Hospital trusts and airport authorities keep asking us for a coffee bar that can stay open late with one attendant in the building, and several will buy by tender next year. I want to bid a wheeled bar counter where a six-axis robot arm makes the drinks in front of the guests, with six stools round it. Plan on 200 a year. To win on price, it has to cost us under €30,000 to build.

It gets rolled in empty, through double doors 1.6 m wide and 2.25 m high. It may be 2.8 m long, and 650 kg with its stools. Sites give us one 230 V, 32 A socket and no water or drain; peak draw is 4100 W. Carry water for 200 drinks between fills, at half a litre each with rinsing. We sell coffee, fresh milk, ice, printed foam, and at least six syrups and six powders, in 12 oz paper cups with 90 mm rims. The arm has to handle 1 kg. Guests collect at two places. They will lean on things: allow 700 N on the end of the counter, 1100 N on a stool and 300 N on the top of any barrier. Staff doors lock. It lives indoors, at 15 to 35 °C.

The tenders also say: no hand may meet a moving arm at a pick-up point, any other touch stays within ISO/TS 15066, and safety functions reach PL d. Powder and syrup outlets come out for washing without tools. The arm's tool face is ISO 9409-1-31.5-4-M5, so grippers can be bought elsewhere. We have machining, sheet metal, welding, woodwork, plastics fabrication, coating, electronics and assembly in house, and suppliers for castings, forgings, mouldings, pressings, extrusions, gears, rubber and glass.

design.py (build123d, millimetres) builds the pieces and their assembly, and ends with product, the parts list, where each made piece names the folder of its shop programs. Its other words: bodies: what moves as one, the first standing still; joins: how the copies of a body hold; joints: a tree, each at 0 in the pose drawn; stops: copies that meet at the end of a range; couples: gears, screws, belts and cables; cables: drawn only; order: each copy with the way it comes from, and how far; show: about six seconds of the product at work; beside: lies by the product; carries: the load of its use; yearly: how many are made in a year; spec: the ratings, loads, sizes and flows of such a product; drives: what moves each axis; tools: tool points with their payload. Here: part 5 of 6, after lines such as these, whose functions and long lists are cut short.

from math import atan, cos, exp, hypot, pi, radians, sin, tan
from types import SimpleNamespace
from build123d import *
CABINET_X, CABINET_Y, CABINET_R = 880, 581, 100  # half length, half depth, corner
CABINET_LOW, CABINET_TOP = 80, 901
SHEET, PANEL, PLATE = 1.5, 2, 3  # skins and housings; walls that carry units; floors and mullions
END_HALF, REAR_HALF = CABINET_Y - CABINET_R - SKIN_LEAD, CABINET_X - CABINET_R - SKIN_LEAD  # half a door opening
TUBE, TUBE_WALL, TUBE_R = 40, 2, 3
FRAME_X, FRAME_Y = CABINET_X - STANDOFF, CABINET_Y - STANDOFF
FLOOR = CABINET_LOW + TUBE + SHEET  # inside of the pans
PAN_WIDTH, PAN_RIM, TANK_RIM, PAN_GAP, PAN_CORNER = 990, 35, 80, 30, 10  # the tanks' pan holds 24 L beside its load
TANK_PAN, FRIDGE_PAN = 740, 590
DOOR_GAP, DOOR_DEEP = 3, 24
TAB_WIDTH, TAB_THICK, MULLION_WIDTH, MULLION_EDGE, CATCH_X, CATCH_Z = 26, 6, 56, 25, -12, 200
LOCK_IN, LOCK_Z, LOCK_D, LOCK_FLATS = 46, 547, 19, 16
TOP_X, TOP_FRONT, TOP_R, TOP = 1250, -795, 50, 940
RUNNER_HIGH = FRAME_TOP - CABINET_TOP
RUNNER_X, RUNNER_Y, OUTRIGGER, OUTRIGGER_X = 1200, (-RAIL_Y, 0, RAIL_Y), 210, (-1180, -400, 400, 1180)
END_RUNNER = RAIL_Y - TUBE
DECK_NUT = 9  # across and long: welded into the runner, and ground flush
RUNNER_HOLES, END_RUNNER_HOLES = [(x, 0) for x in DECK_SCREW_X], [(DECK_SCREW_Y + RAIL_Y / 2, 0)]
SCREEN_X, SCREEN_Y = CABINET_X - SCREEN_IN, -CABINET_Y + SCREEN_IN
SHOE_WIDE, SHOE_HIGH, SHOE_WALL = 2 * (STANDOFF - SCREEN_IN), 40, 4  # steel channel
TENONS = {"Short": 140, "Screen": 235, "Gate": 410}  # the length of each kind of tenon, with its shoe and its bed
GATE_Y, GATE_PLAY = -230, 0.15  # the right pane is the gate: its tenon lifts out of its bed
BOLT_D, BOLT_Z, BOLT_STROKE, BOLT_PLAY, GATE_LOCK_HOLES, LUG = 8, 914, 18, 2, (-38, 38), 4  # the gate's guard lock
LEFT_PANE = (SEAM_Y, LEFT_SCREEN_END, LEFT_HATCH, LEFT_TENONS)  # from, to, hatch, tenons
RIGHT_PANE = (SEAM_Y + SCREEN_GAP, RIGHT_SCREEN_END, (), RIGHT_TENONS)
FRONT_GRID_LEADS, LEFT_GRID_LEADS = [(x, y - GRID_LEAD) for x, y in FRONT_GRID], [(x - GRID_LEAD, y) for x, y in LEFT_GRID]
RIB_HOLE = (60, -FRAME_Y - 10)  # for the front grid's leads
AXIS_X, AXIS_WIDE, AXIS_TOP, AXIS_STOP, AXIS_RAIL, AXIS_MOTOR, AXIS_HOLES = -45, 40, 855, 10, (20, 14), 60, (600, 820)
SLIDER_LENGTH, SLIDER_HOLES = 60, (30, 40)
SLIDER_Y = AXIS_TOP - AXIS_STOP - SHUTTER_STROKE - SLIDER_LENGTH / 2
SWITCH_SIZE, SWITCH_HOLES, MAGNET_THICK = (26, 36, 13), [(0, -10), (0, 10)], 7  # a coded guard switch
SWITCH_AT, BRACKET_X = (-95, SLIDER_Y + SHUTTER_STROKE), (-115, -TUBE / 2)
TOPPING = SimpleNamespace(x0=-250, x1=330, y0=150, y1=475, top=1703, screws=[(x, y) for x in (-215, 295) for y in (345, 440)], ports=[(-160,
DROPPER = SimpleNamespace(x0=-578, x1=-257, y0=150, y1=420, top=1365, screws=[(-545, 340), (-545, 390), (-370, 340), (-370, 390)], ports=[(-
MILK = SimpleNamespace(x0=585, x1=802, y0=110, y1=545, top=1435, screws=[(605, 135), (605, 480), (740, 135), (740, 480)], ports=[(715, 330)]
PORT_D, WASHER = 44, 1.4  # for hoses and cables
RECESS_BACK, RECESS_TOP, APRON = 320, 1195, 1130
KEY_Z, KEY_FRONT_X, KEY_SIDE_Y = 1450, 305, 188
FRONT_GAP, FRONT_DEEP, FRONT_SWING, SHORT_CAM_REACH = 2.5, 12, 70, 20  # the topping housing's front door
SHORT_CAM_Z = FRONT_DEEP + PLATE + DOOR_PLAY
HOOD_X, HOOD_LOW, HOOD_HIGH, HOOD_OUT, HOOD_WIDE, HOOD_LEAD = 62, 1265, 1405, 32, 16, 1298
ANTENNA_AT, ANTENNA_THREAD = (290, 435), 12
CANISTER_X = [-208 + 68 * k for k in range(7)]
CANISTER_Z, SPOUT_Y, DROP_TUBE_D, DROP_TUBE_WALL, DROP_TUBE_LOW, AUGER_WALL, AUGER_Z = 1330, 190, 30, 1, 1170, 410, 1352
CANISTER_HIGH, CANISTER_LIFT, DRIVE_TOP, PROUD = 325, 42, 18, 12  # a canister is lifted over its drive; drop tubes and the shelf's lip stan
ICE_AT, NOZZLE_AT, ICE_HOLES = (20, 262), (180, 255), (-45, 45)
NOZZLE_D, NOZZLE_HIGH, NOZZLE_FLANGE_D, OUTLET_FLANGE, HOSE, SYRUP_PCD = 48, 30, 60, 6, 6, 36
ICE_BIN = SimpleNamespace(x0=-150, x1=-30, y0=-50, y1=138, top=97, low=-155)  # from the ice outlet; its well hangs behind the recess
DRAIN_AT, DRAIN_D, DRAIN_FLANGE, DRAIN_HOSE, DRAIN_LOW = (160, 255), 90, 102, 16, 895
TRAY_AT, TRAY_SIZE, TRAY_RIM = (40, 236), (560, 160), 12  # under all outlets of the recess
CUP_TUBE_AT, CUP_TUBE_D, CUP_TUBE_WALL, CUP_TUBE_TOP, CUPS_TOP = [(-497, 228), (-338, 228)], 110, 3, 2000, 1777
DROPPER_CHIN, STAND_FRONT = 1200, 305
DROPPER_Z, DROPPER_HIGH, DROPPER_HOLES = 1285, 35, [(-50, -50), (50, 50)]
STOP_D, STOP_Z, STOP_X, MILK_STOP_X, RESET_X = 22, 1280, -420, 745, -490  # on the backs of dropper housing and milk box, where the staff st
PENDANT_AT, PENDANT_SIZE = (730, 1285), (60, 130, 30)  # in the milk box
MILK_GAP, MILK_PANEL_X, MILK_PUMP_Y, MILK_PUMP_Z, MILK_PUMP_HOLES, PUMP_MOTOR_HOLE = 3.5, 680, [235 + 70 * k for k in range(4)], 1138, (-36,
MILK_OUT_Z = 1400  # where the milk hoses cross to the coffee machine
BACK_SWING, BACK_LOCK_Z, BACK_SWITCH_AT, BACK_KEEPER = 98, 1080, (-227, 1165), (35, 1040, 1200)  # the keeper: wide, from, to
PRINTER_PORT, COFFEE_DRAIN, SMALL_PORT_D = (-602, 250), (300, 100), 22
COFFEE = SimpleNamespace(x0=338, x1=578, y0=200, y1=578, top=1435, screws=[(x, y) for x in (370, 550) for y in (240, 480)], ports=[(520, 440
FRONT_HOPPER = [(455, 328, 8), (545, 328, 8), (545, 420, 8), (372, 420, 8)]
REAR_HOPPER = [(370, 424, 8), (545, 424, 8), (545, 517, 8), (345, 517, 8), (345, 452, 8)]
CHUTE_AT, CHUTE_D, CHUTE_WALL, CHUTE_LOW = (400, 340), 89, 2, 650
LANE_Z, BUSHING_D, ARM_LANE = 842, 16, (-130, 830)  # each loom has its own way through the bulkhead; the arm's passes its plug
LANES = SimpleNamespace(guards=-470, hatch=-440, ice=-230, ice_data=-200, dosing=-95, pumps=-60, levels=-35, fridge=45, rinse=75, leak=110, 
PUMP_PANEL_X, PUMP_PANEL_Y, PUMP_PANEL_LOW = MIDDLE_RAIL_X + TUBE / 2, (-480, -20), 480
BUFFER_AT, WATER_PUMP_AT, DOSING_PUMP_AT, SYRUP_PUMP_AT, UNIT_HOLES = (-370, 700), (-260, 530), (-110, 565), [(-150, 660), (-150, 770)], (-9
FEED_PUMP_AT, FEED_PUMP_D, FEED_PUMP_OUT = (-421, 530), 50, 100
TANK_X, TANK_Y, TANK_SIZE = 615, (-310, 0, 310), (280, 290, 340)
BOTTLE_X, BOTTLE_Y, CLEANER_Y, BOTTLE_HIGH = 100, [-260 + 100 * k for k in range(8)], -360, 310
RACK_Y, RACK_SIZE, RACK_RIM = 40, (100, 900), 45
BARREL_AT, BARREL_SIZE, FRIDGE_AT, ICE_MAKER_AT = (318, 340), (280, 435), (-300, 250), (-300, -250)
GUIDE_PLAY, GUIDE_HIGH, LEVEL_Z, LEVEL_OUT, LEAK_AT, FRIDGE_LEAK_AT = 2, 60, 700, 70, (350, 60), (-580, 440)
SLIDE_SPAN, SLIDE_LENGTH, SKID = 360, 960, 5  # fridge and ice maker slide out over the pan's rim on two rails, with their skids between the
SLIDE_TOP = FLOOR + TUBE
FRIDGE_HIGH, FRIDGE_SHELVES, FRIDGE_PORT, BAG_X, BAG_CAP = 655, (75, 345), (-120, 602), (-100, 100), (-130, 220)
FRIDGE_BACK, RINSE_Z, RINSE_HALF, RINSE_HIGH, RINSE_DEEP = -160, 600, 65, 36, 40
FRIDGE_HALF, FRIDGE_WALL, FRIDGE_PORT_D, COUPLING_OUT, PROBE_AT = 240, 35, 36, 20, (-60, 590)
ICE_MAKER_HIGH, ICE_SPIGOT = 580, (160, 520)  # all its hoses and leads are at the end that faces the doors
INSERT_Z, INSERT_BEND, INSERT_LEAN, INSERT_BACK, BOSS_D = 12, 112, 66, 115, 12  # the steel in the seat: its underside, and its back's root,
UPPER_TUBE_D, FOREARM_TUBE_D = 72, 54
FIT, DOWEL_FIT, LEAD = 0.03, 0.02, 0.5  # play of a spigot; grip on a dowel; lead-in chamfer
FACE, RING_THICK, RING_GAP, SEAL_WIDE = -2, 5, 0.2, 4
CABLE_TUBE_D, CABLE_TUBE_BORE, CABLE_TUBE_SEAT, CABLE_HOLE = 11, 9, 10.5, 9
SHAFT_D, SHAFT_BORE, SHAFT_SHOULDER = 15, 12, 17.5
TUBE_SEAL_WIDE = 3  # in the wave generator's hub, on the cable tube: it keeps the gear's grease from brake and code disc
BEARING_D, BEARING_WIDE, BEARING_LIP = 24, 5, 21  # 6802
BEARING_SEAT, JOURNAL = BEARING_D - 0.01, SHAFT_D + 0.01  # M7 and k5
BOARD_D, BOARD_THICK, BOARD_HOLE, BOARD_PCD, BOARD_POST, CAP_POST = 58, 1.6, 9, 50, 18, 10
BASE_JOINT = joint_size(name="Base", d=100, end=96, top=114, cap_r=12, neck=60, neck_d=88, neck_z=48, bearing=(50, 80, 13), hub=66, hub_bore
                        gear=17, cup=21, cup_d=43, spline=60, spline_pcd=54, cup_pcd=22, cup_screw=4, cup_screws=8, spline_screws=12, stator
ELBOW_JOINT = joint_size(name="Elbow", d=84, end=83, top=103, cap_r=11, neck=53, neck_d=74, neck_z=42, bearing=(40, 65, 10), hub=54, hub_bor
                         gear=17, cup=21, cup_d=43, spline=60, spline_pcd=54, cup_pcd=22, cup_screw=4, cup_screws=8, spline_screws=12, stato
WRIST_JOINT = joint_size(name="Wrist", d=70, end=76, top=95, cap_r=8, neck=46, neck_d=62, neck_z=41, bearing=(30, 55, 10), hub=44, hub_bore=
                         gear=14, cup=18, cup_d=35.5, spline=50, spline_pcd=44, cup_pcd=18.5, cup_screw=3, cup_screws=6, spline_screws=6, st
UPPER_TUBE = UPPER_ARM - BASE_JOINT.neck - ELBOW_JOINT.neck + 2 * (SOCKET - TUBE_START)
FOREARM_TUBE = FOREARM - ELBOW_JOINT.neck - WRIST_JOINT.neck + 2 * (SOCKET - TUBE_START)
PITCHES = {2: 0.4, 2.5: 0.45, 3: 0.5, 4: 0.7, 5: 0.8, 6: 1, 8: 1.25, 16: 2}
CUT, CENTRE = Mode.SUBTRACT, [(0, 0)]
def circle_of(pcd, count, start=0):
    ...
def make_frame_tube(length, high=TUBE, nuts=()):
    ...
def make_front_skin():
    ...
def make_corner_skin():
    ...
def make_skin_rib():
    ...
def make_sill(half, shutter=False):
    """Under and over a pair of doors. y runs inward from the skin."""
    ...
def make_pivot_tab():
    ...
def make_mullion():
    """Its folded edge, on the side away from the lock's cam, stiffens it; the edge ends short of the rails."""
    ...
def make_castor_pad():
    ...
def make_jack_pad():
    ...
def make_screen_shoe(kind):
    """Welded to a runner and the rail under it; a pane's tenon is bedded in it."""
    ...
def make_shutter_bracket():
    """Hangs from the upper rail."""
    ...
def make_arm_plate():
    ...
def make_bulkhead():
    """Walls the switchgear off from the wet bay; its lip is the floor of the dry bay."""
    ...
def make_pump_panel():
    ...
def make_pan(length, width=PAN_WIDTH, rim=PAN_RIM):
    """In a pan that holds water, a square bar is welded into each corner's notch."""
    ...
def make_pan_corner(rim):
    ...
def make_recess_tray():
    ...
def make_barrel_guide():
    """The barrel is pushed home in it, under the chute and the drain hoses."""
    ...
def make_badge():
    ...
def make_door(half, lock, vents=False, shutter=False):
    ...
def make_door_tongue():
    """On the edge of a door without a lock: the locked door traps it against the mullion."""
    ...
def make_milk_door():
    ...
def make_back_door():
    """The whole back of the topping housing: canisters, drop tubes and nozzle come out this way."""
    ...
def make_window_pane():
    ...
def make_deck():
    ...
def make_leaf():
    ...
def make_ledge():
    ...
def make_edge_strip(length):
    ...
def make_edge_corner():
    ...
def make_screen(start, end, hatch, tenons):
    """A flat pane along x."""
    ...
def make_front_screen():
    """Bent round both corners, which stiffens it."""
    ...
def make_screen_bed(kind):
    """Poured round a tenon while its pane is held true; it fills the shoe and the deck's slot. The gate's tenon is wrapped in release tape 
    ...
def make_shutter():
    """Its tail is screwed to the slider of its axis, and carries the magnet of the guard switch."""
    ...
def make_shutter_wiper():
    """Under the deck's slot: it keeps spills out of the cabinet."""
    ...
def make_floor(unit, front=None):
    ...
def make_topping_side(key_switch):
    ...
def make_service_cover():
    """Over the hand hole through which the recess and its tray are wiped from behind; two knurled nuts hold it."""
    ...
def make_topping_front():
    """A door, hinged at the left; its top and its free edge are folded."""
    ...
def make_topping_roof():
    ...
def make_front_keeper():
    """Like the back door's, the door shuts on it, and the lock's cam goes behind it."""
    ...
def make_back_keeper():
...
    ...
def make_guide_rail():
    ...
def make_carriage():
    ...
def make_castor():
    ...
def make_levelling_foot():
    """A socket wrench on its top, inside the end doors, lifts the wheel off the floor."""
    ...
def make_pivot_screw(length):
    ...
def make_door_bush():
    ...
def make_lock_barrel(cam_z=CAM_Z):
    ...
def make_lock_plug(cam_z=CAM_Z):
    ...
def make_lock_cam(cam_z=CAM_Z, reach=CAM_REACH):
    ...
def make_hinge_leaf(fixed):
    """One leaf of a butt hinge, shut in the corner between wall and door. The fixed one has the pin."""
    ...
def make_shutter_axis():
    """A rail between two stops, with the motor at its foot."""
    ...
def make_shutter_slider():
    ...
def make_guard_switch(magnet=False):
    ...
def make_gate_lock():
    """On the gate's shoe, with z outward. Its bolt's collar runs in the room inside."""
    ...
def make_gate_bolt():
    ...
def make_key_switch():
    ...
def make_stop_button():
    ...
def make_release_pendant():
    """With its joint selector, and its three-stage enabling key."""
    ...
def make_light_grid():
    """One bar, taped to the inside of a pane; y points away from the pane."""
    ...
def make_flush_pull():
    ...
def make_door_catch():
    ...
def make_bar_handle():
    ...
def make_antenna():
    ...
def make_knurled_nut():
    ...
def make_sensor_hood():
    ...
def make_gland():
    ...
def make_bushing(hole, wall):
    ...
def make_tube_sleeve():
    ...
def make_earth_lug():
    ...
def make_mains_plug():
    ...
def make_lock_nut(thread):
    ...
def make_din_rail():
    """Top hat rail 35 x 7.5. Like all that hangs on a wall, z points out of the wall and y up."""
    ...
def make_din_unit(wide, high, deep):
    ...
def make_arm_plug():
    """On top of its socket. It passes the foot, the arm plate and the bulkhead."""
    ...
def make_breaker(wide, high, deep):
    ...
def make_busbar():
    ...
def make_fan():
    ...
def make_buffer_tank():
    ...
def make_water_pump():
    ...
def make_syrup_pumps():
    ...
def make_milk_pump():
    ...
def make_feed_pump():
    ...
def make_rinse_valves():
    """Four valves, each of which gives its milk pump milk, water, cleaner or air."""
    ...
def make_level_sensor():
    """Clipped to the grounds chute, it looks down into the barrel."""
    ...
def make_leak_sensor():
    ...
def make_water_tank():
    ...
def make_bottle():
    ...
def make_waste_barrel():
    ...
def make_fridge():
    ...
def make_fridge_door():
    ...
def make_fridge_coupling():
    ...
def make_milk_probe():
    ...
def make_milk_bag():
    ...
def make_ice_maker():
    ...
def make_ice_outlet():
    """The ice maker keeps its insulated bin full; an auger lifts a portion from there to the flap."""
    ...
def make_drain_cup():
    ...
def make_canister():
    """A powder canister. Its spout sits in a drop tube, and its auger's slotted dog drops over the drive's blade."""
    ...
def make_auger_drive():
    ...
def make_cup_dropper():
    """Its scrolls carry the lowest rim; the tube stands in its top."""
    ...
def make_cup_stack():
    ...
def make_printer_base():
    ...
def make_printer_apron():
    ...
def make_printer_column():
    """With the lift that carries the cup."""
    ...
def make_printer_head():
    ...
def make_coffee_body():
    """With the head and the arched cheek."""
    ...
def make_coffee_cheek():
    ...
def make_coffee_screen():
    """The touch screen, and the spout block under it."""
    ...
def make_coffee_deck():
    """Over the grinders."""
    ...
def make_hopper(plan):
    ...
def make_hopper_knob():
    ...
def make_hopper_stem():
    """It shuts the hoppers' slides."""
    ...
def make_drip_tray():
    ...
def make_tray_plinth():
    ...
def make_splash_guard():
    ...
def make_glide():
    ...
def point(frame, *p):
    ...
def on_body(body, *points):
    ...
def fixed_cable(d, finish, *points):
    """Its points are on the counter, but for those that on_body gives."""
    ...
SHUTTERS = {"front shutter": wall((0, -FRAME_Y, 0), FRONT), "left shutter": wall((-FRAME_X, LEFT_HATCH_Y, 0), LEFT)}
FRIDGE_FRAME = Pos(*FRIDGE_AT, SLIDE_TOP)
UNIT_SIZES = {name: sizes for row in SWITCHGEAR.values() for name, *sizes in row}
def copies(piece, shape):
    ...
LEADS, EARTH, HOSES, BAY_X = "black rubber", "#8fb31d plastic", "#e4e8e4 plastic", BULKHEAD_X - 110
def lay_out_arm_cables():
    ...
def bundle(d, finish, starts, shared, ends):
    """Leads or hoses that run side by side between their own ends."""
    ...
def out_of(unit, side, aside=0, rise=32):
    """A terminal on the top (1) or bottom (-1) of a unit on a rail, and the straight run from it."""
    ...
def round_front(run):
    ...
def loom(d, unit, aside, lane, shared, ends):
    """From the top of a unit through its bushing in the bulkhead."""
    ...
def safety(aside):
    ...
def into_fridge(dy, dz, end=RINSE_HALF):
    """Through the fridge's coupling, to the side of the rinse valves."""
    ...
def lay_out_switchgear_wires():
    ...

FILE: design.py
def lay_out_looms():
    controller, relays, z = "Input output module-1", "Pump relay module-1", LANE_Z
    up = lambda port, top, dx=0, dy=0: [(port[0] + dx, port[1] + dy, z), (port[0] + dx, port[1] + dy, top)]
    to_ice = lambda x, lane: [(x, lane, z), (x, lane, 790), *[(x, ICE_MAKER_AT[1] + 200, high) for high in (790, SLIDE_TOP + ICE_MAKER_HIGH)]]
    loom(9, "Breaker-1", 0, LANES.coffee, [], [up(COFFEE.ports[0], TOP, 0, -4)])
    loom(7, "Small breaker-1", 0, LANES.ice, [], [to_ice(ICE_MAKER_AT[0] - 120, LANES.ice)])
    x, y, low = FRIDGE_AT[0] - FRIDGE_HALF, FRIDGE_AT[1] + 150, SLIDE_TOP + 160
    loom(7, "Small breaker-2", 0, LANES.fridge, [], [[(x - 50, LANES.fridge, z), (x - 50, LANES.fridge, low), (x - 50, y, low), (x, y, low)]])
    loom(7, "Small breaker-3", 0, LANES.printer, [], [up(PRINTER_PORT, TOP, 0, LANES.printer - PRINTER_PORT[1])])
    x, y = PRINTER_PORT[0], LANES.printer_data
    fixed_cable(5, LEADS, *round_front(out_of("Router-1", 1, 8)), (BAY_X - 30, y, z), (x, y, z), (x, PRINTER_PORT[1] - 5, z + 50), (x, PRINTER_PORT[1] - 5, TOP))
    loom(5, controller, 70, LANES.ice_data, [], [to_ice(ICE_MAKER_AT[0] - 90, LANES.ice_data)])
    loom(5, controller, -55, LANES.coffee_data, [(400, LANES.coffee_data, z)], [up(COFFEE.ports[0], TOP, 0, 12)])

    x, y = PUMP_PANEL_X + 36, LANES.pumps
    ends = [[(x, y, at[1] - low), (x, at[0] + reach, at[1] - low)] for at, reach, low in ((WATER_PUMP_AT, 75, 20), (SYRUP_PUMP_AT[0], 71, 0), (SYRUP_PUMP_AT[1], 71, 0))]
    loom(4, relays, 40, y, [(x, y, z)], [*ends, [(x, y, PUMP_PANEL_LOW - 10), (x, FEED_PUMP_AT[0], PUMP_PANEL_LOW - 10), (x, FEED_PUMP_AT[0], FEED_PUMP_AT[1] - FEED_PUMP_D / 2 + 5)]])
    sensors = [(x + 46, BUFFER_AT[0], BUFFER_AT[1] + 124), (CHUTE_AT[0] - LEVEL_OUT, CHUTE_AT[1], LEVEL_Z + 40), (*LEAK_AT, FLOOR + 12)]
    loom(3, controller, 40, LANES.levels, [(x + 20, LANES.levels, z)], [[(*at[:2], z + 6), at] for at in sensors])
    x = FRIDGE_LEAK_AT[0]
    loom(3, controller, 60, LANES.leak, [(x, LANES.leak, z), (x, LANES.leak, 760)], [[(*FRIDGE_LEAK_AT, high) for high in (760, FLOOR + 12)]])
    x, (y, high) = FRIDGE_HALF - FRIDGE_WALL - 9, PROBE_AT
    to_probe = [*into_fridge(4, 13, x), point(FRIDGE_FRAME, x, y, FRIDGE_PORT[1] + 13), point(FRIDGE_FRAME, x, y, high + 10)]
    bundle(3, LEADS, [out_of(relays, 1, -66), out_of(controller, 1, -42)], [(BAY_X, LANES.rinse, z), (-20, LANES.rinse, z)], [into_fridge(-4, 13), to_probe])
    x = PUMP_PANEL_X - 45
    fixed_cable(3, LEADS, *out_of(relays, 1, 64), (BAY_X, LANES.dosing, z), (x, LANES.dosing, z), (x, DOSING_PUMP_AT[0], DOSING_PUMP_AT[1] + 60), (x, DOSING_PUMP_AT[0], DOSING_PUMP_AT[1] + 16.5))
    port, x = MILK.ports[0], MILK_PANEL_X - 45
    loom(3, relays, -60, LANES.milk, [(600, LANES.milk, z), *up(port, TOP + 30, 0, -14)], [[(x, y, TOP + 50), (x, y, MILK_PUMP_Z - 16.5)] for y in MILK_PUMP_Y])
    port, y = DROPPER.ports[0], CUP_TUBE_AT[0][1] + 98
    starts = [out_of(relays, 1, -40), out_of(relays, 1, -35), out_of(controller, 1, 10), out_of(controller, 1, 15)]
    ends = [[(x, y + 30, DROPPER_Z + high), (x, y, DROPPER_Z + high)] for high in (50, 40) for x, _ in CUP_TUBE_AT]
    bundle(3, LEADS, starts, [(BAY_X, LANES.droppers, z), *up(port, 1150, -6, LANES.droppers - port[1])], ends)
    port, y = TOPPING.ports[0], AUGER_WALL + 11
    loom(3, relays, -20, LANES.augers, [*up(port, 1200, 0, LANES.augers - port[1]), (port[0], y + 4, 1260)], [[(x, y, AUGER_Z - 62), (x, y, AUGER_Z - 22)] for x in CANISTER_X])
    behind = lambda x, top: [(x, ANTENNA_AT[1], 1270), (x, ANTENNA_AT[1], top)]
    x, y, bin_x, switch_y = TOPPING.x0 + 14, TOPPING.y0 + 14, ICE_AT[0] + ICE_BIN.x0, TOPPING.y1 - DOOR_DEEP + SWITCH_SIZE[2] / 2
    starts = [out_of(controller, 1, -30), out_of(relays, 1, 20), out_of(controller, 1, -14), out_of(controller, 1, -22), round_front(out_of("Router-1", 1, 0, 44)), safety(-18)]
    bundle(3, LEADS, starts, [(BAY_X, LANES.signals, z), *up(port, 1230, 0, LANES.signals - port[1])], [
        [(x, 330, 1215), (x, y, 1215), *on_body("topping front", (x, y, HOOD_LEAD), (HOOD_X, y, HOOD_LEAD), (HOOD_X, TOPPING.y0, HOOD_LEAD))],
        *[[(port[0], 370, high), (bin_x, 370, high)] for high in (1255, 1275)],
        [(port[0], ANTENNA_AT[1], 1270), *behind(270, KEY_Z), (270, KEY_SIDE_Y, KEY_Z), (TOPPING.x1 - 18, KEY_SIDE_Y, KEY_Z)],
        [(port[0], ANTENNA_AT[1], 1270), *behind(ANTENNA_AT[0], TOPPING.top - 12)], [(BACK_SWITCH_AT[0], switch_y, high) for high in (1230, BACK_SWITCH_AT[1] + SWITCH_SIZE[1] / 2)]])


def lay_out_safety_leads():
    z, port, controller = LANE_Z, DROPPER.ports[0], "Input output module-1"
    ends = [[(x, DROPPER.y1 - 80, STOP_Z), (x, DROPPER.y1 - deep, STOP_Z)] for x, deep in ((STOP_X, 45), (RESET_X, 18))]
    bundle(4, LEADS, [safety(-13), safety(-8)], [(BAY_X, LANES.buttons, z), (port[0] - 70, LANES.buttons, z), (port[0] + 9, port[1] + 5, z), (port[0] + 9, port[1] + 5, 1150)], ends)
    (x, y), hook_y = MILK.ports[0], MILK.y0 + SHEET + PENDANT_SIZE[2] / 2  # the pendant's lead is a coiled one, 3 m long
    ends = [[(MILK_STOP_X, MILK.y1 - 80, high) for high in (TOP + 60, STOP_Z)] + [(MILK_STOP_X, MILK.y1 - 45, STOP_Z)], [(PENDANT_AT[0], hook_y, high) for high in (TOP + 60, PENDANT_AT[1] - PENDANT_SIZE[1] / 2)]]
    bundle(4, LEADS, [safety(-3), safety(2)], [(BAY_X, LANES.pendant, z), (620, LANES.pendant, z), (x + 13, y - 6, z), (x + 13, y - 6, TOP + 30)], ends)
    under, (x, y) = CABINET_TOP + 4, RIB_HOLE
    bundle(3, LEADS, [safety(7), safety(11)], [(BAY_X, LANES.hatch, z), (x, LANES.hatch, z), (x, y, z), (x, y, under)], [[(*at, under), (*at, TOP)] for at in FRONT_GRID_LEADS])
    y = -END_HALF - 13  # past the end of the sills
    for k, at in enumerate(LEFT_GRID_LEADS):
        high = CABINET_TOP - 29 + 5 * k
        fixed_cable(3, LEADS, *safety(15 + 3 * k), (BAY_X - 20, y, z - 5 * k), (at[0], y, z - 5 * k), (at[0], y, high), (*at, high), (*at, TOP))
    to_motor = lambda frame: [point(frame, AXIS_X, SLIDER_Y - SLIDER_LENGTH / 2 - AXIS_MOTOR / 2, out) for out in (-50, 0)]
    to_switch = lambda frame: [point(frame, SWITCH_AT[0] - aside, SWITCH_AT[1], out) for aside, out in ((40, -50), (40, 6), (SWITCH_SIZE[0] / 2, 6))]
    front, left = SHUTTERS.values()
    fixed_cable(3, LEADS, *round_front(out_of(controller, -1, 48)), *to_motor(left))
    fixed_cable(3, LEADS, *safety(22), *to_switch(left))
    x, lock_x, past = FRAME_X + 5, SCREEN_X + SHOE_WIDE, GATE_Y - TENONS["Gate"] / 2 - 11
    to_gate = [(x, y, z), (x, y, CABINET_TOP - 28), (x, past, CABINET_TOP - 28), (x, past, BOLT_Z), (lock_x, past, BOLT_Z), (lock_x, GATE_Y - 30, BOLT_Z)]
    bundle(3, LEADS, [out_of(controller, 1, 76), safety(26), safety(30)], [(BAY_X, LANES.guards, z), (-600, LANES.guards, z), (-560, y, z), (-220, y, z)], [[(AXIS_X, y, z - 40), *to_motor(front)], to_switch(front), to_gate])

def lay_out_hoses():
    face, cap, lane, half = PUMP_PANEL_X + PANEL, TANK_X + TANK_SIZE[0] / 2 - 45, TANK_X - TANK_SIZE[0] / 2 - 25, TANK_SIZE[1] / 2 + 6.5
    for k, (y, side, level) in enumerate((y, side, level) for y, side in zip(TANK_Y, (1, -1, -1)) for level in (1, 2)):
        z, gap, valve = FLOOR + level * TANK_SIZE[2] - 44, y + side * half, (WATER_PUMP_AT[0] - 62.5 + 25 * k, WATER_PUMP_AT[1])
        fixed_cable(HOSE, HOSES, (cap, y + side * 28, z), (cap, gap, z), (lane, gap, z), (lane - 10, *valve), (face + 104, *valve))
    (y, z), x = BUFFER_AT, face + 40
    fixed_cable(HOSE, HOSES, (x, WATER_PUMP_AT[0] + 45, WATER_PUMP_AT[1] + 36), (x, WATER_PUMP_AT[0] + 45, z - 92), (x, y + 78, z - 92))
    (v, high), low, side = FEED_PUMP_AT, PUMP_PANEL_LOW - 25, ICE_MAKER_AT[0] + 200
    fixed_cable(HOSE, HOSES, (x + 40, v, z - 110), (x + 40, v, high + FEED_PUMP_D / 2))
    fixed_cable(HOSE, HOSES, (x + 40, v, high - FEED_PUMP_D / 2), (x + 40, v, low), (side + 45, v, low), (side + 45, -70, low), (side, -70, low))
    tap = lambda dy: [(face + 160, y + dy, z - 80), (face + 190, y + dy, z - 80), (face + 190, y + dy, LANE_Z - 12)]
    port = COFFEE.ports[0]
    fixed_cable(HOSE, HOSES, *tap(-40), (470, 250, LANE_Z - 12), (port[0] + 13, port[1], LANE_Z - 12), (port[0] + 13, port[1], TOP))

    port = TOPPING.ports[2]
    riser = lambda dx, dy, low, high: [(port[0] + dx, port[1] + dy, low), (port[0] + dx, port[1] + dy, high)]
    into = lambda spots, high: [[(NOZZLE_AT[0] + u, NOZZLE_AT[1] + v, high), (NOZZLE_AT[0] + u, NOZZLE_AT[1] + v, RECESS_TOP - NOZZLE_HIGH)] for u, v in spots]
    dosing = lambda dy, out: [(x, DOSING_PUMP_AT[0] + dy, DOSING_PUMP_AT[1] + dz) for x, dz in ((face + 22, 24), (face + 22, 47), (face + out, 47))]
    fixed_cable(HOSE, HOSES, *tap(-20)[:2], *dosing(-14, 190)[::-1])
    bundle(HOSE, HOSES, [dosing(14, 160)], [(face + 160, -40, LANE_Z - 12), (300, 100, LANE_Z - 12), *riser(0, 16, LANE_Z - 12, 1310)], into(CENTRE, 1310))
    over_barrel = lambda dx, dy: [(BARREL_AT[0] + dx, BARREL_AT[1] + dy, high) for high in (CHUTE_LOW + 60, CHUTE_LOW)]
    fixed_cable(DRAIN_HOSE + 6, HOSES, (*DRAIN_AT, DRAIN_LOW), (*DRAIN_AT, 810), *over_barrel(-90, DRAIN_AT[1] - BARREL_AT[1]))
    fixed_cable(14, HOSES, (*COFFEE_DRAIN, TOP), (*COFFEE_DRAIN, 790), *over_barrel(-20, -90))
    well = (ICE_AT[0] - 90, ICE_AT[1] + 100)
    fixed_cable(8, HOSES, (*well, RECESS_TOP + ICE_BIN.low), (*well, TOP + 60), (port[0] + 10, port[1] - 8, TOP + 45), (port[0] + 10, port[1] - 8, 790), *over_barrel(-90, 50))
    fixed_cable(8, HOSES, (side, -50, 340), (-30, -50, 340), (-30, -50, 705), (170, 130, 740), *over_barrel(-55, -105))
    heads = [(face + 67, y - 57 + 38 * k, z) for y, z in SYRUP_PUMP_AT for k in range(4)]
    for k, (y, (x, v, z)) in enumerate(zip(BOTTLE_Y, heads)):
        low, out = PUMP_PANEL_LOW - 20, x + 42 + 7 * (k // 4)
        fixed_cable(HOSE, HOSES, (BOTTLE_X, y, FLOOR + SHEET + BOTTLE_HIGH), (BOTTLE_X, y, low), (BOTTLE_X + 50, v + 45, low), (out, v + 45, low), (out, v + 9, z - 10), (x + 14, v + 9, z - 10))
    bundle(HOSE, HOSES, [[(x + 14, y - 9, z + 10), (x + 70, y - 9, z + 10)] for x, y, z in heads], [(face + 137, 60, 800), *riser(-9, -3, 800, 1270)], into(circle_of(SYRUP_PCD, 8, 22.5), 1270))

    fridge, (y, z), milk = FRIDGE_FRAME, FRIDGE_PORT, MILK.ports[0]
    cap_y, behind, valves_low = BAG_CAP[0] + 20, FRIDGE_BACK + 8, RINSE_Z - RINSE_HIGH / 2
    for side, x in zip((-1, 1), BAG_X):
        low, high = (shelf + BAG_CAP[1] for shelf in FRIDGE_SHELVES)
        for line in ([(x, cap_y, low), (x, cap_y, low + 30), (side * 30, behind, low + 30), (side * 30, behind, valves_low)], [(x, cap_y, high), (x, cap_y, valves_low + 6), (side * RINSE_HALF, behind + 4, valves_low + 6)]):
            fixed_cable(HOSE, HOSES, *[point(fridge, *p) for p in line])
    fixed_cable(HOSE, HOSES, *tap(0), (face + 190, 30, 800), *into_fridge(-12, 5))
    fixed_cable(HOSE, HOSES, (BOTTLE_X, CLEANER_Y, FLOOR + SHEET + BOTTLE_HIGH), (BOTTLE_X, CLEANER_Y, 720), *into_fridge(-12, -4))
    outlets = [[point(fridge, x, FRIDGE_BACK + RINSE_DEEP + out, z + 6) for out in (0, 50)] for x in (-48, -16, 16, 48)]
    inlets = [[(MILK_PANEL_X + 22, y - 12, MILK_PUMP_Z - low) for low in (80, 25)] for y in MILK_PUMP_Y]
    shared = [point(fridge, 120, y + 50, z), point(fridge, 165, y, z), point(fridge, 340, y, z), (480, 200, LANE_Z - 14), (milk[0], milk[1] + 6, LANE_Z - 14), (milk[0], milk[1] + 6, TOP + 40)]
    bundle(HOSE, HOSES, outlets, shared, inlets)
    for y in MILK_PUMP_Y:
        fixed_cable(HOSE, HOSES, (MILK_PANEL_X + 22, y, MILK_PUMP_Z + 28), (MILK_PANEL_X + 22, y, MILK_OUT_Z), (COFFEE.x1, y, MILK_OUT_Z))
    (x, y), spigot = TOPPING.ports[1], (ICE_MAKER_AT[1] + ICE_SPIGOT[0], SLIDE_TOP + ICE_SPIGOT[1])
    fixed_cable(28, HOSES, (ICE_MAKER_AT[0] + 215, *spigot), (x, *spigot), (x, y, spigot[1]), (x, y, RECESS_TOP + 60), (x, ICE_AT[1] + 45, RECESS_TOP + 60))


lay_out_arm_cables()
lay_out_switchgear_wires()
lay_out_looms()
lay_out_safety_leads()
lay_out_hoses()


S235, DC01, ALLOY, STAINLESS, A356, AL6061, AL7075 = "mild steel S235", "steel DC01", "alloy steel 42CrMo4", "stainless steel 304", "aluminium A356", "aluminium 6061-T6", "aluminium 7075-T6"
GREY, WHITE, SOLID_WHITE, BLACK, STEEL = "#d5dcd8 paint", "#eef1ee paint", "#f3f5f0 plastic", "#1b1e1c plastic", "stainless steel"
BRAKE, LARGE_BRAKE = "spring applied brake 24 V, 0.5 N m", "spring applied brake 24 V, 0.8 N m"
SERVO = "planetary gear servo motor 24 V 5 W, 0.6 N m, with encoder, brake and a logic supply of its own"
GUIDE = "MGN7H miniature profile rail with end stops and carriage"  # the rail that is tapped from below
LOCK, SHORT_LOCK = "quarter turn cam lock 19 mm", "quarter turn cam lock 19 mm, short"
HINGE = "weld-on butt hinge 115 long, with a 2 mm pin"
ROTOR_BEARING = "sealed ball bearing 6802-2RS, 15 x 24 x 5"
SHUTTER_AXIS = "belt-driven linear actuator 24 V 10 W, 230 stroke, with self-locking worm gear, driver and end switches, limited to 50 N"
GATE_LOCK = "guard lock 24 V 6 W with a motor-driven 8 mm bolt, 18 stroke, which stays where it is without power, and two channels that sense bolt and tenon"
GROUT = "pourable polyurethane grout, Shore 90 A"
FRIDGE = "milk fridge 230 V 120 W, 2 to 5 C, with thermostat"
ARM_SOCKET = "keyed plug and rail socket 24 V, two poles of 32 A and five for signals"
PRINTER_NAME = "latte printer 230 V 60 W"
COFFEE_NAME = "bean to cup coffee machine 230 V 2900 W, two hoppers, milk heater and frother, with thermostat and thermal fuse"


def made(folder, material, finish, **more):
    return {"folder": folder, "material": material, "finish": finish, **more}


def bought(name, finish=None, grams=None, **more):
    return {"bought": name, **({"finish": finish, "grams": grams} if finish else {}), **more}


def main_bearing(j):
    return "crossed roller bearing RB{0}{2:02d}, {0} x {1} x {2}".format(*j.bearing)


def motor(j):
    return f"frameless brushless motor {j.stator} mm, 24 V {j.watts} W"


def reducer(j):
    """The high-torque kind, with its boss and its hub made to order. Size 17 bears 51 N m on average and 70 at the peak."""
    return f"strain wave reducer, component set, size {j.gear}, ratio 100"


def thread(d, start, end, pitch=None, male=False):
    return {"male": male, "d": d, "pitch": pitch or PITCHES[d], "from": start, "to": end}


def tapped(d, spots, z0, z1):
    return [thread(d, [*p, z0], [*p, z1]) for p in spots]


def threaded(d, pitch, z0, z1, male=True):
    return [thread(d, [0, 0, z0], [0, 0, z1], pitch, male)]


def post_threads(high):
    return threaded(2.5, 0.45, 0, -6) + tapped(2.5, CENTRE, high, high - 7)


def level(base, shoulder, elbow, yaw, seconds):
    """A move that keeps the cup upright."""
    return {"move": {"base": base, "shoulder": shoulder, "elbow": elbow, "wrist 1": -shoulder - elbow, "wrist 2": yaw, "wrist 3": 180}, "seconds": seconds}


if __name__ == "__main__":
    assembly = Compound(children=[
        *copies("Long rail", make_frame_tube(2 * FRAME_X)),  # Long rail
        *copies("Cross rail", make_frame_tube(2 * (FRAME_Y - TUBE))),  # Cross rail
        *copies("Post", make_frame_tube(CABINET_TOP - CABINET_LOW - 2 * TUBE)),  # Post
        *copies("Runner", make_frame_tube(2 * RUNNER_X, RUNNER_HIGH, RUNNER_HOLES)),  # Runner
        *copies("End runner", make_frame_tube(END_RUNNER, RUNNER_HIGH, END_RUNNER_HOLES)),  # End runner
        *copies("Outrigger", make_frame_tube(OUTRIGGER, RUNNER_HIGH)),  # Outrigger
        *copies("Castor pad", make_castor_pad()),  # Castor pad
        *copies("Jack pad", make_jack_pad()),  # Jack pad
        *copies("Short shoe", make_screen_shoe("Short")),  # Short shoe
        *copies("Screen shoe", make_screen_shoe("Screen")),  # Screen shoe
        *copies("Gate shoe", make_screen_shoe("Gate")),  # Gate shoe
        *copies("Shutter bracket", make_shutter_bracket()),  # Shutter bracket
        *copies("Arm plate", make_arm_plate()),  # Arm plate
        *copies("Pivot tab", make_pivot_tab()),  # Pivot tab
        *copies("Front skin", make_front_skin()),  # Front skin
        *copies("Corner skin", make_corner_skin()),  # Corner skin
        *copies("Skin rib", make_skin_rib()),  # Skin rib
        *copies("End sill", make_sill(END_HALF)),  # End sill
        *copies("Shutter sill", make_sill(END_HALF, True)),  # Shutter sill
        *copies("Rear sill", make_sill(REAR_HALF)),  # Rear sill
        *copies("Door tongue", make_door_tongue()),  # Door tongue
        *copies("Mullion", make_mullion()),  # Mullion
        *copies("Bulkhead", make_bulkhead()),  # Bulkhead
        *copies("Pump panel", make_pump_panel()),  # Pump panel
        *copies("End door", make_door(END_HALF, False)),  # End door
        *copies("End lock door", make_door(END_HALF, True)),  # End lock door
        *copies("Switchgear door", make_door(END_HALF, False, True)),  # Switchgear door
        *copies("Switchgear lock door", make_door(END_HALF, True, True, True)),  # Switchgear lock door
        *copies("Rear door", make_door(REAR_HALF, False, True)),  # Rear door
        *copies("Rear lock door", make_door(REAR_HALF, True, True)),  # Rear lock door
        *copies("Milk box floor", make_floor(MILK)),  # Milk box floor
        *copies("Milk box shell", make_milk_shell()),  # Milk box shell
        *copies("Milk box roof", make_milk_roof()),  # Milk box roof
        *copies("Milk box keeper", make_milk_keeper()),  # Milk box keeper
        *copies("Milk pump panel", make_milk_panel()),  # Milk pump panel
        *copies("Milk box door", make_milk_door()),  # Milk box door
        *copies("Dropper floor", make_floor(DROPPER, STAND_FRONT - 12)),  # Dropper floor
        *copies("Dropper shell", make_dropper_shell()),  # Dropper shell
        *copies("Dropper front", make_dropper_front()),  # Dropper front
        *copies("Dropper liner", make_dropper_liner()),  # Dropper liner
        *copies("Dropper lid", make_dropper_lid()),  # Dropper lid
        *copies("Topping floor", make_floor(TOPPING)),  # Topping floor
        *copies("Topping side", make_topping_side(False)),  # Topping side
        *copies("Topping key side", make_topping_side(True)),  # Topping key side
        *copies("Topping front", make_topping_front()),  # Topping front
        *copies("Topping roof", make_topping_roof()),  # Topping roof
        *copies("Topping door", make_back_door()),  # Topping door
        *copies("Front keeper", make_front_keeper()),  # Front keeper
        *copies("Back keeper", make_back_keeper()),  # Back keeper
        *copies("Dropper lid locator", make_lid_locator(DROPPER)),  # Dropper lid locator
        *copies("Service cover", make_service_cover()),  # Service cover
        *copies("Tank pan", make_pan(TANK_PAN, rim=TANK_RIM)),  # Tank pan
        *copies("Fridge pan", make_pan(FRIDGE_PAN)),  # Fridge pan
        *copies("Slide rail", make_frame_tube(SLIDE_LENGTH)),  # Slide rail
        *copies("Pan corner", make_pan_corner(PAN_RIM)),  # Pan corner
        *copies("Tank pan corner", make_pan_corner(TANK_RIM)),  # Tank pan corner
        *copies("Barrel guide", make_barrel_guide()),  # Barrel guide
        *copies("Syrup rack", make_pan(*RACK_SIZE, RACK_RIM)),  # Syrup rack
        *copies("Recess tray", make_recess_tray()),  # Recess tray
        *copies("Tray corner", make_pan_corner(TRAY_RIM)),  # Tray corner
        *copies("Topping liner", make_topping_liner()),  # Topping liner
        *copies("Canister shelf", make_canister_shelf()),  # Canister shelf
        *copies("Drop tube", make_round_tube(DROP_TUBE_D, DROP_TUBE_WALL, CANISTER_Z + PROUD - DROP_TUBE_LOW)),  # Drop tube
        *copies("Grounds chute", make_round_tube(CHUTE_D, CHUTE_WALL, TOP - CHUTE_LOW)),  # Grounds chute
        *copies("Nozzle", make_nozzle()),  # Nozzle
        *copies("Deck", make_deck()),  # Deck
        *copies("Leaf", make_leaf()),  # Leaf
        *copies("Ledge", make_ledge()),  # Ledge
        *copies("Long edge strip", make_edge_strip(2 * (TOP_X - TOP_R))),  # Long edge strip
        *copies("End edge strip", make_edge_strip(CABINET_Y - TOP_FRONT - 2 * TOP_R)),  # End edge strip
        *copies("Edge corner", make_edge_corner()),  # Edge corner
        *copies("Badge", make_badge()),  # Badge
        *copies("Front screen", make_front_screen()),  # Front screen
        *copies("Left screen", make_screen(*LEFT_PANE)),  # Left screen
        *copies("Right screen", make_screen(*RIGHT_PANE)),  # Right screen
        *copies("Shutter", make_shutter()),  # Shutter
        *copies("Shutter wiper", make_shutter_wiper()),  # Shutter wiper
        *copies("Cup tube", make_round_tube(CUP_TUBE_D, CUP_TUBE_WALL, CUP_TUBE_TOP - DROPPER_Z - DROPPER_HIGH)),  # Cup tube
        *copies("Window pane", make_window_pane()),  # Window pane
        *copies("Stool seat", make_stool_seat()),  # Stool seat
        *copies("Seat insert", make_seat_insert()),  # Seat insert
        *copies("Seat plate", make_seat_plate()),  # Seat plate
        *copies("Leg bow", make_leg_bow()),  # Leg bow
        *copies("Footrest", make_footrest()),  # Footrest
        *copies("Foot", make_foot()),  # Foot
        *copies("Elbow", make_elbow()),  # Elbow
        *copies("Upper arm tube", make_arm_tube(UPPER_TUBE_D, UPPER_TUBE)),  # Upper arm tube
        *copies("Forearm tube", make_arm_tube(FOREARM_TUBE_D, FOREARM_TUBE)),  # Forearm tube
        *copies("Shoulder tube end", make_tube_end(BASE_JOINT, UPPER_TUBE_D)),  # Shoulder tube end
        *copies("Elbow tube end", make_tube_end(ELBOW_JOINT, UPPER_TUBE_D)),  # Elbow tube end
        *copies("Forearm tube end", make_tube_end(WRIST_JOINT, FOREARM_TUBE_D)),  # Forearm tube end
        *copies("Tool flange", make_tool_flange()),  # Tool flange
        *copies("Gripper body", make_gripper_body()),  # Gripper body
        *copies("Gripper face", make_gripper_face()),  # Gripper face
        *copies("Pinion", make_pinion()),  # Pinion
        *copies("Finger rack", make_finger_rack()),  # Finger rack
        *copies("Finger", make_finger()),  # Finger
        *copies("Finger pad", make_finger_pad()),  # Finger pad
        *copies("Driver board", make_driver_board()),  # Driver board
        *copies("Brake spacer", make_brake_spacer()),  # Brake spacer
        *copies("Base housing", make_joint_housing(BASE_JOINT)),  # Base housing
        *copies("Base front ring", make_front_ring(BASE_JOINT)),  # Base front ring
        *copies("Base hub", make_output_hub(BASE_JOINT)),  # Base hub
        *copies("Base clamp disc", make_clamp_disc(BASE_JOINT)),  # Base clamp disc
        *copies("Base cable tube", make_cable_tube(BASE_JOINT)),  # Base cable tube
        *copies("Base rotor shaft", make_rotor_shaft(BASE_JOINT)),  # Base rotor shaft
        *copies("Base rear plate", make_rear_plate(BASE_JOINT)),  # Base rear plate
        *copies("Base cap", make_joint_cap(BASE_JOINT)),  # Base cap
        *copies("Base bearing outer ring", make_main_bearing(BASE_JOINT, True)),  # Base bearing outer ring
        *copies("Base bearing inner ring", make_main_bearing(BASE_JOINT, False)),  # Base bearing inner ring
        *copies("Base stator", make_stator(BASE_JOINT)),  # Base stator
        *copies("Base rotor", make_ring(BASE_JOINT.rotor_bore, BASE_JOINT.rotor, BASE_JOINT.stack)),  # Base rotor
        *copies("Base lip seal", make_ring(BASE_JOINT.hub, BASE_JOINT.seal + FIT, SEAL_WIDE)),  # Base lip seal
        *copies("Base O ring", make_o_ring(BASE_JOINT)),  # Base O ring
        *copies("Elbow housing", make_joint_housing(ELBOW_JOINT)),  # Elbow housing
        *copies("Elbow front ring", make_front_ring(ELBOW_JOINT)),  # Elbow front ring
        *copies("Elbow hub", make_output_hub(ELBOW_JOINT)),  # Elbow hub
        *copies("Elbow clamp disc", make_clamp_disc(ELBOW_JOINT)),  # Elbow clamp disc
        *copies("Elbow cable tube", make_cable_tube(ELBOW_JOINT)),  # Elbow cable tube
        *copies("Elbow rotor shaft", make_rotor_shaft(ELBOW_JOINT)),  # Elbow rotor shaft
        *copies("Elbow rear plate", make_rear_plate(ELBOW_JOINT)),  # Elbow rear plate
        *copies("Elbow cap", make_joint_cap(ELBOW_JOINT)),  # Elbow cap
        *copies("Elbow bearing outer ring", make_main_bearing(ELBOW_JOINT, True)),  # Elbow bearing outer ring
        *copies("Elbow bearing inner ring", make_main_bearing(ELBOW_JOINT, False)),  # Elbow bearing inner ring
        *copies("Elbow stator", make_stator(ELBOW_JOINT)),  # Elbow stator
        *copies("Elbow rotor", make_ring(ELBOW_JOINT.rotor_bore, ELBOW_JOINT.rotor, ELBOW_JOINT.stack)),  # Elbow rotor
        *copies("Elbow lip seal", make_ring(ELBOW_JOINT.hub, ELBOW_JOINT.seal + FIT, SEAL_WIDE)),  # Elbow lip seal
        *copies("Elbow O ring", make_o_ring(ELBOW_JOINT)),  # Elbow O ring
        *copies("Wrist housing", make_joint_housing(WRIST_JOINT)),  # Wrist housing
        *copies("Wrist front ring", make_front_ring(WRIST_JOINT)),  # Wrist front ring
        *copies("Wrist hub", make_output_hub(WRIST_JOINT)),  # Wrist hub
        *copies("Wrist clamp disc", make_clamp_disc(WRIST_JOINT)),  # Wrist clamp disc
        *copies("Wrist cable tube", make_cable_tube(WRIST_JOINT)),  # Wrist cable tube
        *copies("Wrist rotor shaft", make_rotor_shaft(WRIST_JOINT)),  # Wrist rotor shaft
        *copies("Wrist rear plate", make_rear_plate(WRIST_JOINT)),  # Wrist rear plate
        *copies("Wrist cap", make_joint_cap(WRIST_JOINT)),  # Wrist cap
        *copies("Wrist bearing outer ring", make_main_bearing(WRIST_JOINT, True)),  # Wrist bearing outer ring
        *copies("Wrist bearing inner ring", make_main_bearing(WRIST_JOINT, False)),  # Wrist bearing inner ring
        *copies("Wrist stator", make_stator(WRIST_JOINT)),  # Wrist stator
        *copies("Wrist rotor", make_ring(WRIST_JOINT.rotor_bore, WRIST_JOINT.rotor, WRIST_JOINT.stack)),  # Wrist rotor
        *copies("Wrist lip seal", make_ring(WRIST_JOINT.hub, WRIST_JOINT.seal + FIT, SEAL_WIDE)),  # Wrist lip seal
        *copies("Wrist O ring", make_o_ring(WRIST_JOINT)),  # Wrist O ring
        *copies("Size 17 circular spline", make_circular_spline(BASE_JOINT)),  # Size 17 circular spline
        *copies("Size 17 flexspline", make_flexspline(BASE_JOINT)),  # Size 17 flexspline
        *copies("Size 17 wave generator", make_wave_generator(BASE_JOINT)),  # Size 17 wave generator
        *copies("Size 14 circular spline", make_circular_spline(WRIST_JOINT)),  # Size 14 circular spline
        *copies("Size 14 flexspline", make_flexspline(WRIST_JOINT)),  # Size 14 flexspline
        *copies("Size 14 wave generator", make_wave_generator(WRIST_JOINT)),  # Size 14 wave generator
        *copies("Rotor bearing outer ring", make_ring(18.3, BEARING_D, BEARING_WIDE)),  # Rotor bearing outer ring
        *copies("Rotor bearing inner ring", make_ring(SHAFT_D, 17.9, BEARING_WIDE)),  # Rotor bearing inner ring
        *copies("Tube seal", make_ring(CABLE_TUBE_D, JOURNAL, TUBE_SEAL_WIDE)),  # Tube seal
        *copies("Brake", make_brake(WRIST_JOINT)),  # Brake
        *copies("Brake disc", make_brake_disc()),  # Brake disc
        *copies("Large brake", make_brake(BASE_JOINT)),  # Large brake
        *copies("Large brake disc", make_brake_disc()),  # Large brake disc
        *copies("Motor encoder ring", make_motor_encoder_ring()),  # Motor encoder ring
        *copies("Output encoder ring", make_output_encoder_ring()),  # Output encoder ring
        *copies("Board post", make_post(BOARD_POST)),  # Board post
        *copies("Cap post", make_post(CAP_POST)),  # Cap post
        *copies("Gripper servo", make_servo()),  # Gripper servo
        *copies("Gripper servo shaft", make_servo_shaft()),  # Gripper servo shaft
        *copies("Guide rail", make_guide_rail()),  # Guide rail
        *copies("Carriage", make_carriage()),  # Carriage
        *copies("Castor", make_castor()),  # Castor
        *copies("Levelling foot", make_levelling_foot()),  # Levelling foot
        *copies("Pivot screw", make_pivot_screw(TAB_THICK)),  # Pivot screw
        *copies("Short pivot screw", make_pivot_screw(PLATE)),  # Short pivot screw
        *copies("Clinch nut M4", make_clinch_nut(4)),  # Clinch nut M4
        *copies("Clinch nut M5", make_clinch_nut(5)),  # Clinch nut M5
        *copies("Nut M4", make_nut()),  # Nut M4
        *copies("Earth stud", make_weld_stud()),  # Earth stud
        *copies("Cover stud", make_weld_stud(PANEL)),  # Cover stud
        *copies("Knurled nut", make_knurled_nut()),  # Knurled nut
        *copies("Runner tape", make_foam_tape(2 * RUNNER_X, RUNNER_HOLES)),  # Runner tape
        *copies("End runner tape", make_foam_tape(END_RUNNER, END_RUNNER_HOLES)),  # End runner tape
        *copies("Outrigger tape", make_foam_tape(OUTRIGGER)),  # Outrigger tape
        *copies("Busbar", make_busbar()),  # Busbar
        *copies("Drain cup", make_drain_cup()),  # Drain cup
        *copies("Sealing screw M2.5x8", make_cap_screw(2.5, 8)),  # Sealing screw M2.5x8
        *copies("Door bush", make_door_bush()),  # Door bush
        *copies("Lock barrel", make_lock_barrel()),  # Lock barrel
        *copies("Lock plug", make_lock_plug()),  # Lock plug
        *copies("Lock cam", make_lock_cam()),  # Lock cam
        *copies("Short lock barrel", make_lock_barrel(SHORT_CAM_Z)),  # Short lock barrel
        *copies("Short lock plug", make_lock_plug(SHORT_CAM_Z)),  # Short lock plug
        *copies("Short lock cam", make_lock_cam(SHORT_CAM_Z, SHORT_CAM_REACH)),  # Short lock cam
        *copies("Hinge", make_hinge_leaf(True)),  # Hinge
        *copies("Hinge leaf", make_hinge_leaf(False)),  # Hinge leaf
        *copies("Lock nut", make_lock_nut(LOCK_D)),  # Lock nut
        *copies("Key switch", make_key_switch()),  # Key switch
        *copies("Stop button", make_stop_button()),  # Stop button
        *copies("Release pendant", make_release_pendant()),  # Release pendant
        *copies("Shutter axis", make_shutter_axis()),  # Shutter axis
        *copies("Shutter slider", make_shutter_slider()),  # Shutter slider
        *copies("Guard switch", make_guard_switch()),  # Guard switch
        *copies("Guard magnet", make_guard_switch(True)),  # Guard magnet
        *copies("Gate lock", make_gate_lock()),  # Gate lock
        *copies("Gate bolt", make_gate_bolt()),  # Gate bolt
        *copies("Short bed", make_screen_bed("Short")),  # Short bed
        *copies("Screen bed", make_screen_bed("Screen")),  # Screen bed
        *copies("Gate bed", make_screen_bed("Gate")),  # Gate bed
        *copies("Light grid", make_light_grid()),  # Light grid
        *copies("Stop button nut", make_lock_nut(STOP_D)),  # Stop button nut
        *copies("Flush pull", make_flush_pull()),  # Flush pull
        *copies("Door catch", make_door_catch()),  # Door catch
        *copies("Bar handle", make_bar_handle()),  # Bar handle
        *copies("Antenna", make_antenna()),  # Antenna
        *copies("Antenna nut", make_lock_nut(ANTENNA_THREAD)),  # Antenna nut
        *copies("Cup sensor", make_sensor_hood()),  # Cup sensor
        *copies("Cable gland", make_gland()),  # Cable gland
        *copies("Gland nut", make_lock_nut(20)),  # Gland nut
        *copies("Port bushing", make_bushing(PORT_D, PLATE)),  # Port bushing
        *copies("Arm bushing", make_bushing(PORT_D, PANEL)),  # Arm bushing
        *copies("Bushing", make_bushing(BUSHING_D, PANEL)),  # Bushing
        *copies("Thin bushing", make_bushing(BUSHING_D, SHEET)),  # Thin bushing
        *copies("Tube sleeve", make_tube_sleeve()),  # Tube sleeve
        *copies("Earth lug", make_earth_lug()),  # Earth lug
        *copies("Mains plug", make_mains_plug()),  # Mains plug
        *copies("DIN rail", make_din_rail()),  # DIN rail
        *copies("Earth leakage breaker", make_breaker(*UNIT_SIZES["Earth leakage breaker"])),  # Earth leakage breaker
        *copies("Breaker", make_breaker(*UNIT_SIZES["Breaker"])),  # Breaker
        *copies("Small breaker", make_breaker(*UNIT_SIZES["Small breaker"])),  # Small breaker
        *copies("End stop", make_din_unit(*UNIT_SIZES["End stop"])),  # End stop
        *copies("Contactor", make_din_unit(*UNIT_SIZES["Contactor"])),  # Contactor
        *copies("Safety relay", make_din_unit(*UNIT_SIZES["Safety relay"])),  # Safety relay
        *copies("Terminal block", make_din_unit(*UNIT_SIZES["Terminal block"])),  # Terminal block
        *copies("Arm supply", make_din_unit(*UNIT_SIZES["Arm supply"])),  # Arm supply
        *copies("Arm fuse", make_din_unit(*UNIT_SIZES["Arm fuse"])),  # Arm fuse
        *copies("Logic fuse", make_din_unit(*UNIT_SIZES["Logic fuse"])),  # Logic fuse
        *copies("Arm socket", make_din_unit(*UNIT_SIZES["Arm socket"])),  # Arm socket
        *copies("Arm plug", make_arm_plug()),  # Arm plug
        *copies("Control supply", make_din_unit(*UNIT_SIZES["Control supply"])),  # Control supply
        *copies("Brake chopper", make_din_unit(*UNIT_SIZES["Brake chopper"])),  # Brake chopper
        *copies("Input output module", make_din_unit(*UNIT_SIZES["Input output module"])),  # Input output module
        *copies("Pump relay module", make_din_unit(*UNIT_SIZES["Pump relay module"])),  # Pump relay module
        *copies("Host computer", make_din_unit(*UNIT_SIZES["Host computer"])),  # Host computer
        *copies("Router", make_din_unit(*UNIT_SIZES["Router"])),  # Router
        *copies("Fan", make_fan()),  # Fan
        *copies("Buffer tank", make_buffer_tank()),  # Buffer tank
        *copies("Water pump", make_water_pump()),  # Water pump
        *copies("Syrup pumps", make_syrup_pumps()),  # Syrup pumps
        *copies("Milk pump", make_milk_pump()),  # Milk pump
        *copies("Water dosing pump", make_milk_pump()),  # Water dosing pump
        *copies("Ice feed pump", make_feed_pump()),  # Ice feed pump
        *copies("Water tank", make_water_tank()),  # Water tank
        *copies("Syrup bottle", make_bottle()),  # Syrup bottle
        *copies("Cleaner bottle", make_bottle()),  # Cleaner bottle
        *copies("Rinse valves", make_rinse_valves()),  # Rinse valves
        *copies("Level sensor", make_level_sensor()),  # Level sensor
        *copies("Leak sensor", make_leak_sensor()),  # Leak sensor
        *copies("Waste barrel", make_waste_barrel()),  # Waste barrel

        *copies("Fridge", make_fridge()),  # Fridge
        *copies("Fridge door", make_fridge_door()),  # Fridge door
        *copies("Fridge coupling", make_fridge_coupling()),  # Fridge coupling
        *copies("Milk probe", make_milk_probe()),  # Milk probe
        *copies("Milk bag", make_milk_bag()),  # Milk bag
        *copies("Ice maker", make_ice_maker()),  # Ice maker
        *copies("Ice outlet", make_ice_outlet()),  # Ice outlet
        *copies("Canister", make_canister()),  # Canister
        *copies("Auger drive", make_auger_drive()),  # Auger drive
        *copies("Cup dropper", make_cup_dropper()),  # Cup dropper
        *copies("Cup stack", make_cup_stack()),  # Cup stack
        *copies("Printer base", make_printer_base()),  # Printer base
        *copies("Printer apron", make_printer_apron()),  # Printer apron
        *copies("Printer column", make_printer_column()),  # Printer column
        *copies("Printer head", make_printer_head()),  # Printer head
        *copies("Coffee machine", make_coffee_body()),  # Coffee machine
        *copies("Coffee cheek", make_coffee_cheek()),  # Coffee cheek
        *copies("Coffee screen", make_coffee_screen()),  # Coffee screen
        *copies("Grinder deck", make_coffee_deck()),  # Grinder deck
        *copies("Front hopper", make_hopper(FRONT_HOPPER)),  # Front hopper
        *copies("Rear hopper", make_hopper(REAR_HOPPER)),  # Rear hopper
        *copies("Hopper knob", make_hopper_knob()),  # Hopper knob
        *copies("Hopper stem", make_hopper_stem()),  # Hopper stem
        *copies("Drip tray", make_drip_tray()),  # Drip tray
        *copies("Tray plinth", make_tray_plinth()),  # Tray plinth
        *copies("Splash guard", make_splash_guard()),  # Splash guard
        *copies("Set screw M3x4, thread lock", make_set_screw(3, 4)),  # Set screw M3x4, thread lock
        *copies("Spring washer", make_ring(5.1, 16, WASHER)),  # Spring washer
        *copies("Glide", make_glide()),  # Glide
        *copies("Seat boss", make_ring(6, BOSS_D, INSERT_Z)),  # Seat boss
        *copies("Deck nut", make_ring(5, DECK_NUT, DECK_NUT)),  # Deck nut
        *copies("Dowel 3x8", make_dowel(3, 8)),  # Dowel 3x8
        *copies("Dowel 4x12", make_dowel(4, 12)),  # Dowel 4x12
        *copies("Dowel 5x10", make_dowel(5, 10)),  # Dowel 5x10
        *copies("Dowel 5x14", make_dowel(5, 14)),  # Dowel 5x14
        *copies("Dowel 6x20", make_dowel(6, 20)),  # Dowel 6x20
        *copies("Screw M2x8", make_cap_screw(2, 8)),  # Screw M2x8
        *copies("Screw M2.5x8", make_cap_screw(2.5, 8)),  # Screw M2.5x8
        *copies("Screw M2.5x12", make_cap_screw(2.5, 12)),  # Screw M2.5x12
        *copies("Screw M2.5x16", make_cap_screw(2.5, 16)),  # Screw M2.5x16
        *copies("Screw M3x8, thread lock", make_cap_screw(3, 8)),  # Screw M3x8, thread lock
        *copies("Screw M3x10", make_cap_screw(3, 10)),  # Screw M3x10
        *copies("Screw M3x12", make_cap_screw(3, 12)),  # Screw M3x12
        *copies("Screw M3x16, class 12.9", make_cap_screw(3, 16)),  # Screw M3x16, class 12.9
        *copies("Screw M4x8, thread lock", make_cap_screw(4, 8)),  # Screw M4x8, thread lock
        *copies("Screw M4x16, class 12.9", make_cap_screw(4, 16)),  # Screw M4x16, class 12.9
        *copies("Screw M4x30", make_cap_screw(4, 30)),  # Screw M4x30
        *copies("Button screw M4x10", make_button_screw(4, 10)),  # Button screw M4x10
        *copies("Screw M5x12", make_cap_screw(5, 12)),  # Screw M5x12
        *copies("Screw M5x20", make_cap_screw(5, 20)),  # Screw M5x20
        *copies("Button screw M5x20", make_button_screw(5, 20)),  # Button screw M5x20
        *copies("Screw M6x12, thread lock", make_cap_screw(6, 12)),  # Screw M6x12, thread lock
        *copies("Button screw M8x16", make_button_screw(8, 16)),  # Button screw M8x16
        *copies("Screw M8x35", make_cap_screw(8, 35)),  # Screw M8x35
        *copies("Countersunk screw M3x8, thread lock", make_countersunk_screw(3, 8)),  # Countersunk screw M3x8, thread lock
        *copies("Countersunk screw M3x16, thread lock", make_countersunk_screw(3, 16)),  # Countersunk screw M3x16, thread lock
        *copies("Countersunk screw M4x20, thread lock", make_countersunk_screw(4, 20)),  # Countersunk screw M4x20, thread lock
        *copies("Countersunk screw M4x25, thread lock", make_countersunk_screw(4, 25)),  # Countersunk screw M4x25, thread lock
    ])

product = {
    "name": "Robot coffee bar with a six-axis arm",
    "yearly": 200,
    "pieces": {
        "Long rail": made("long_rail", S235, GREY),
        "Cross rail": made("cross_rail", S235, GREY),
        "Post": made("post", S235, GREY),
        "Runner": made("runner", S235, GREY),
        "End runner": made("end_runner", S235, GREY),
        "Outrigger": made("outrigger", S235, GREY),
        "Castor pad": made("castor_pad", S235, GREY),
        "Jack pad": made("jack_pad", S235, GREY),
        "Short shoe": made("short_shoe", S235, GREY),
        "Screen shoe": made("screen_shoe", S235, GREY),
        "Gate shoe": made("gate_shoe", S235, GREY),
        "Shutter bracket": made("shutter_bracket", S235, GREY),
        "Arm plate": made("arm_plate", S235, GREY),
        "Pivot tab": made("pivot_tab", S235, GREY),
        "Front skin": made("front_skin", DC01, GREY),
        "Corner skin": made("corner_skin", DC01, GREY),
        "Skin rib": made("skin_rib", DC01, GREY),
        "End sill": made("end_sill", DC01, GREY),
        "Shutter sill": made("shutter_sill", DC01, GREY),
        "Rear sill": made("rear_sill", DC01, GREY),
        "Door tongue": made("door_tongue", DC01, GREY),
        "Mullion": made("mullion", DC01, GREY),
        "Bulkhead": made("bulkhead", DC01, GREY),
        "Pump panel": made("pump_panel", DC01, GREY),
        "End door": made("end_door", DC01, GREY),
        "End lock door": made("end_lock_door", DC01, GREY),
        "Switchgear door": made("switchgear_door", DC01, GREY),
        "Switchgear lock door": made("switchgear_lock_door", DC01, GREY),
        "Rear door": made("rear_door", DC01, GREY),
        "Rear lock door": made("rear_lock_door", DC01, GREY),
        "Milk box floor": made("milk_box_floor", DC01, GREY),
        "Milk box shell": made("milk_box_shell", DC01, GREY),
        "Milk box roof": made("milk_box_roof", DC01, GREY),
        "Milk box keeper": made("milk_box_keeper", DC01, GREY),
        "Milk pump panel": made("milk_pump_panel", DC01, GREY),
        "Milk box door": made("milk_box_door", DC01, GREY),
        "Dropper floor": made("dropper_floor", DC01, GREY),
        "Dropper shell": made("dropper_shell", DC01, GREY),
        "Dropper front": made("dropper_front", DC01, GREY),
        "Dropper liner": made("dropper_liner", DC01, GREY),
        "Dropper lid": made("dropper_lid", DC01, GREY),
        "Topping floor": made("topping_floor", DC01, GREY),
        "Topping side": made("topping_side", DC01, GREY),
        "Topping key side": made("topping_key_side", DC01, GREY),
        "Topping front": made("topping_front", DC01, GREY),
        "Topping roof": made("topping_roof", DC01, GREY),
        "Topping door": made("topping_door", DC01, GREY),
        "Front keeper": made("front_keeper", DC01, GREY),
        "Back keeper": made("back_keeper", DC01, GREY),
        "Dropper lid locator": made("dropper_lid_locator", DC01, GREY),
        "Service cover": made("service_cover", STAINLESS, STEEL),
        "Tank pan": made("tank_pan", STAINLESS, STEEL),
        "Fridge pan": made("fridge_pan", STAINLESS, STEEL),
        "Slide rail": made("slide_rail", STAINLESS, STEEL),
        "Pan corner": made("pan_corner", STAINLESS, STEEL),
        "Tank pan corner": made("tank_pan_corner", STAINLESS, STEEL),
        "Barrel guide": made("barrel_guide", STAINLESS, STEEL),
        "Syrup rack": made("syrup_rack", STAINLESS, STEEL),
        "Recess tray": made("recess_tray", STAINLESS, STEEL),
        "Tray corner": made("tray_corner", STAINLESS, STEEL),
        "Topping liner": made("topping_liner", STAINLESS, STEEL),
        "Canister shelf": made("canister_shelf", STAINLESS, STEEL),
        "Drop tube": made("drop_tube", STAINLESS, STEEL),
        "Grounds chute": made("grounds_chute", STAINLESS, STEEL),
        "Nozzle": made("nozzle", STAINLESS, STEEL),
        "Deck": made("deck", "acrylic", SOLID_WHITE),
        "Leaf": made("leaf", "acrylic", SOLID_WHITE),
        "Ledge": made("ledge", "acrylic", SOLID_WHITE),
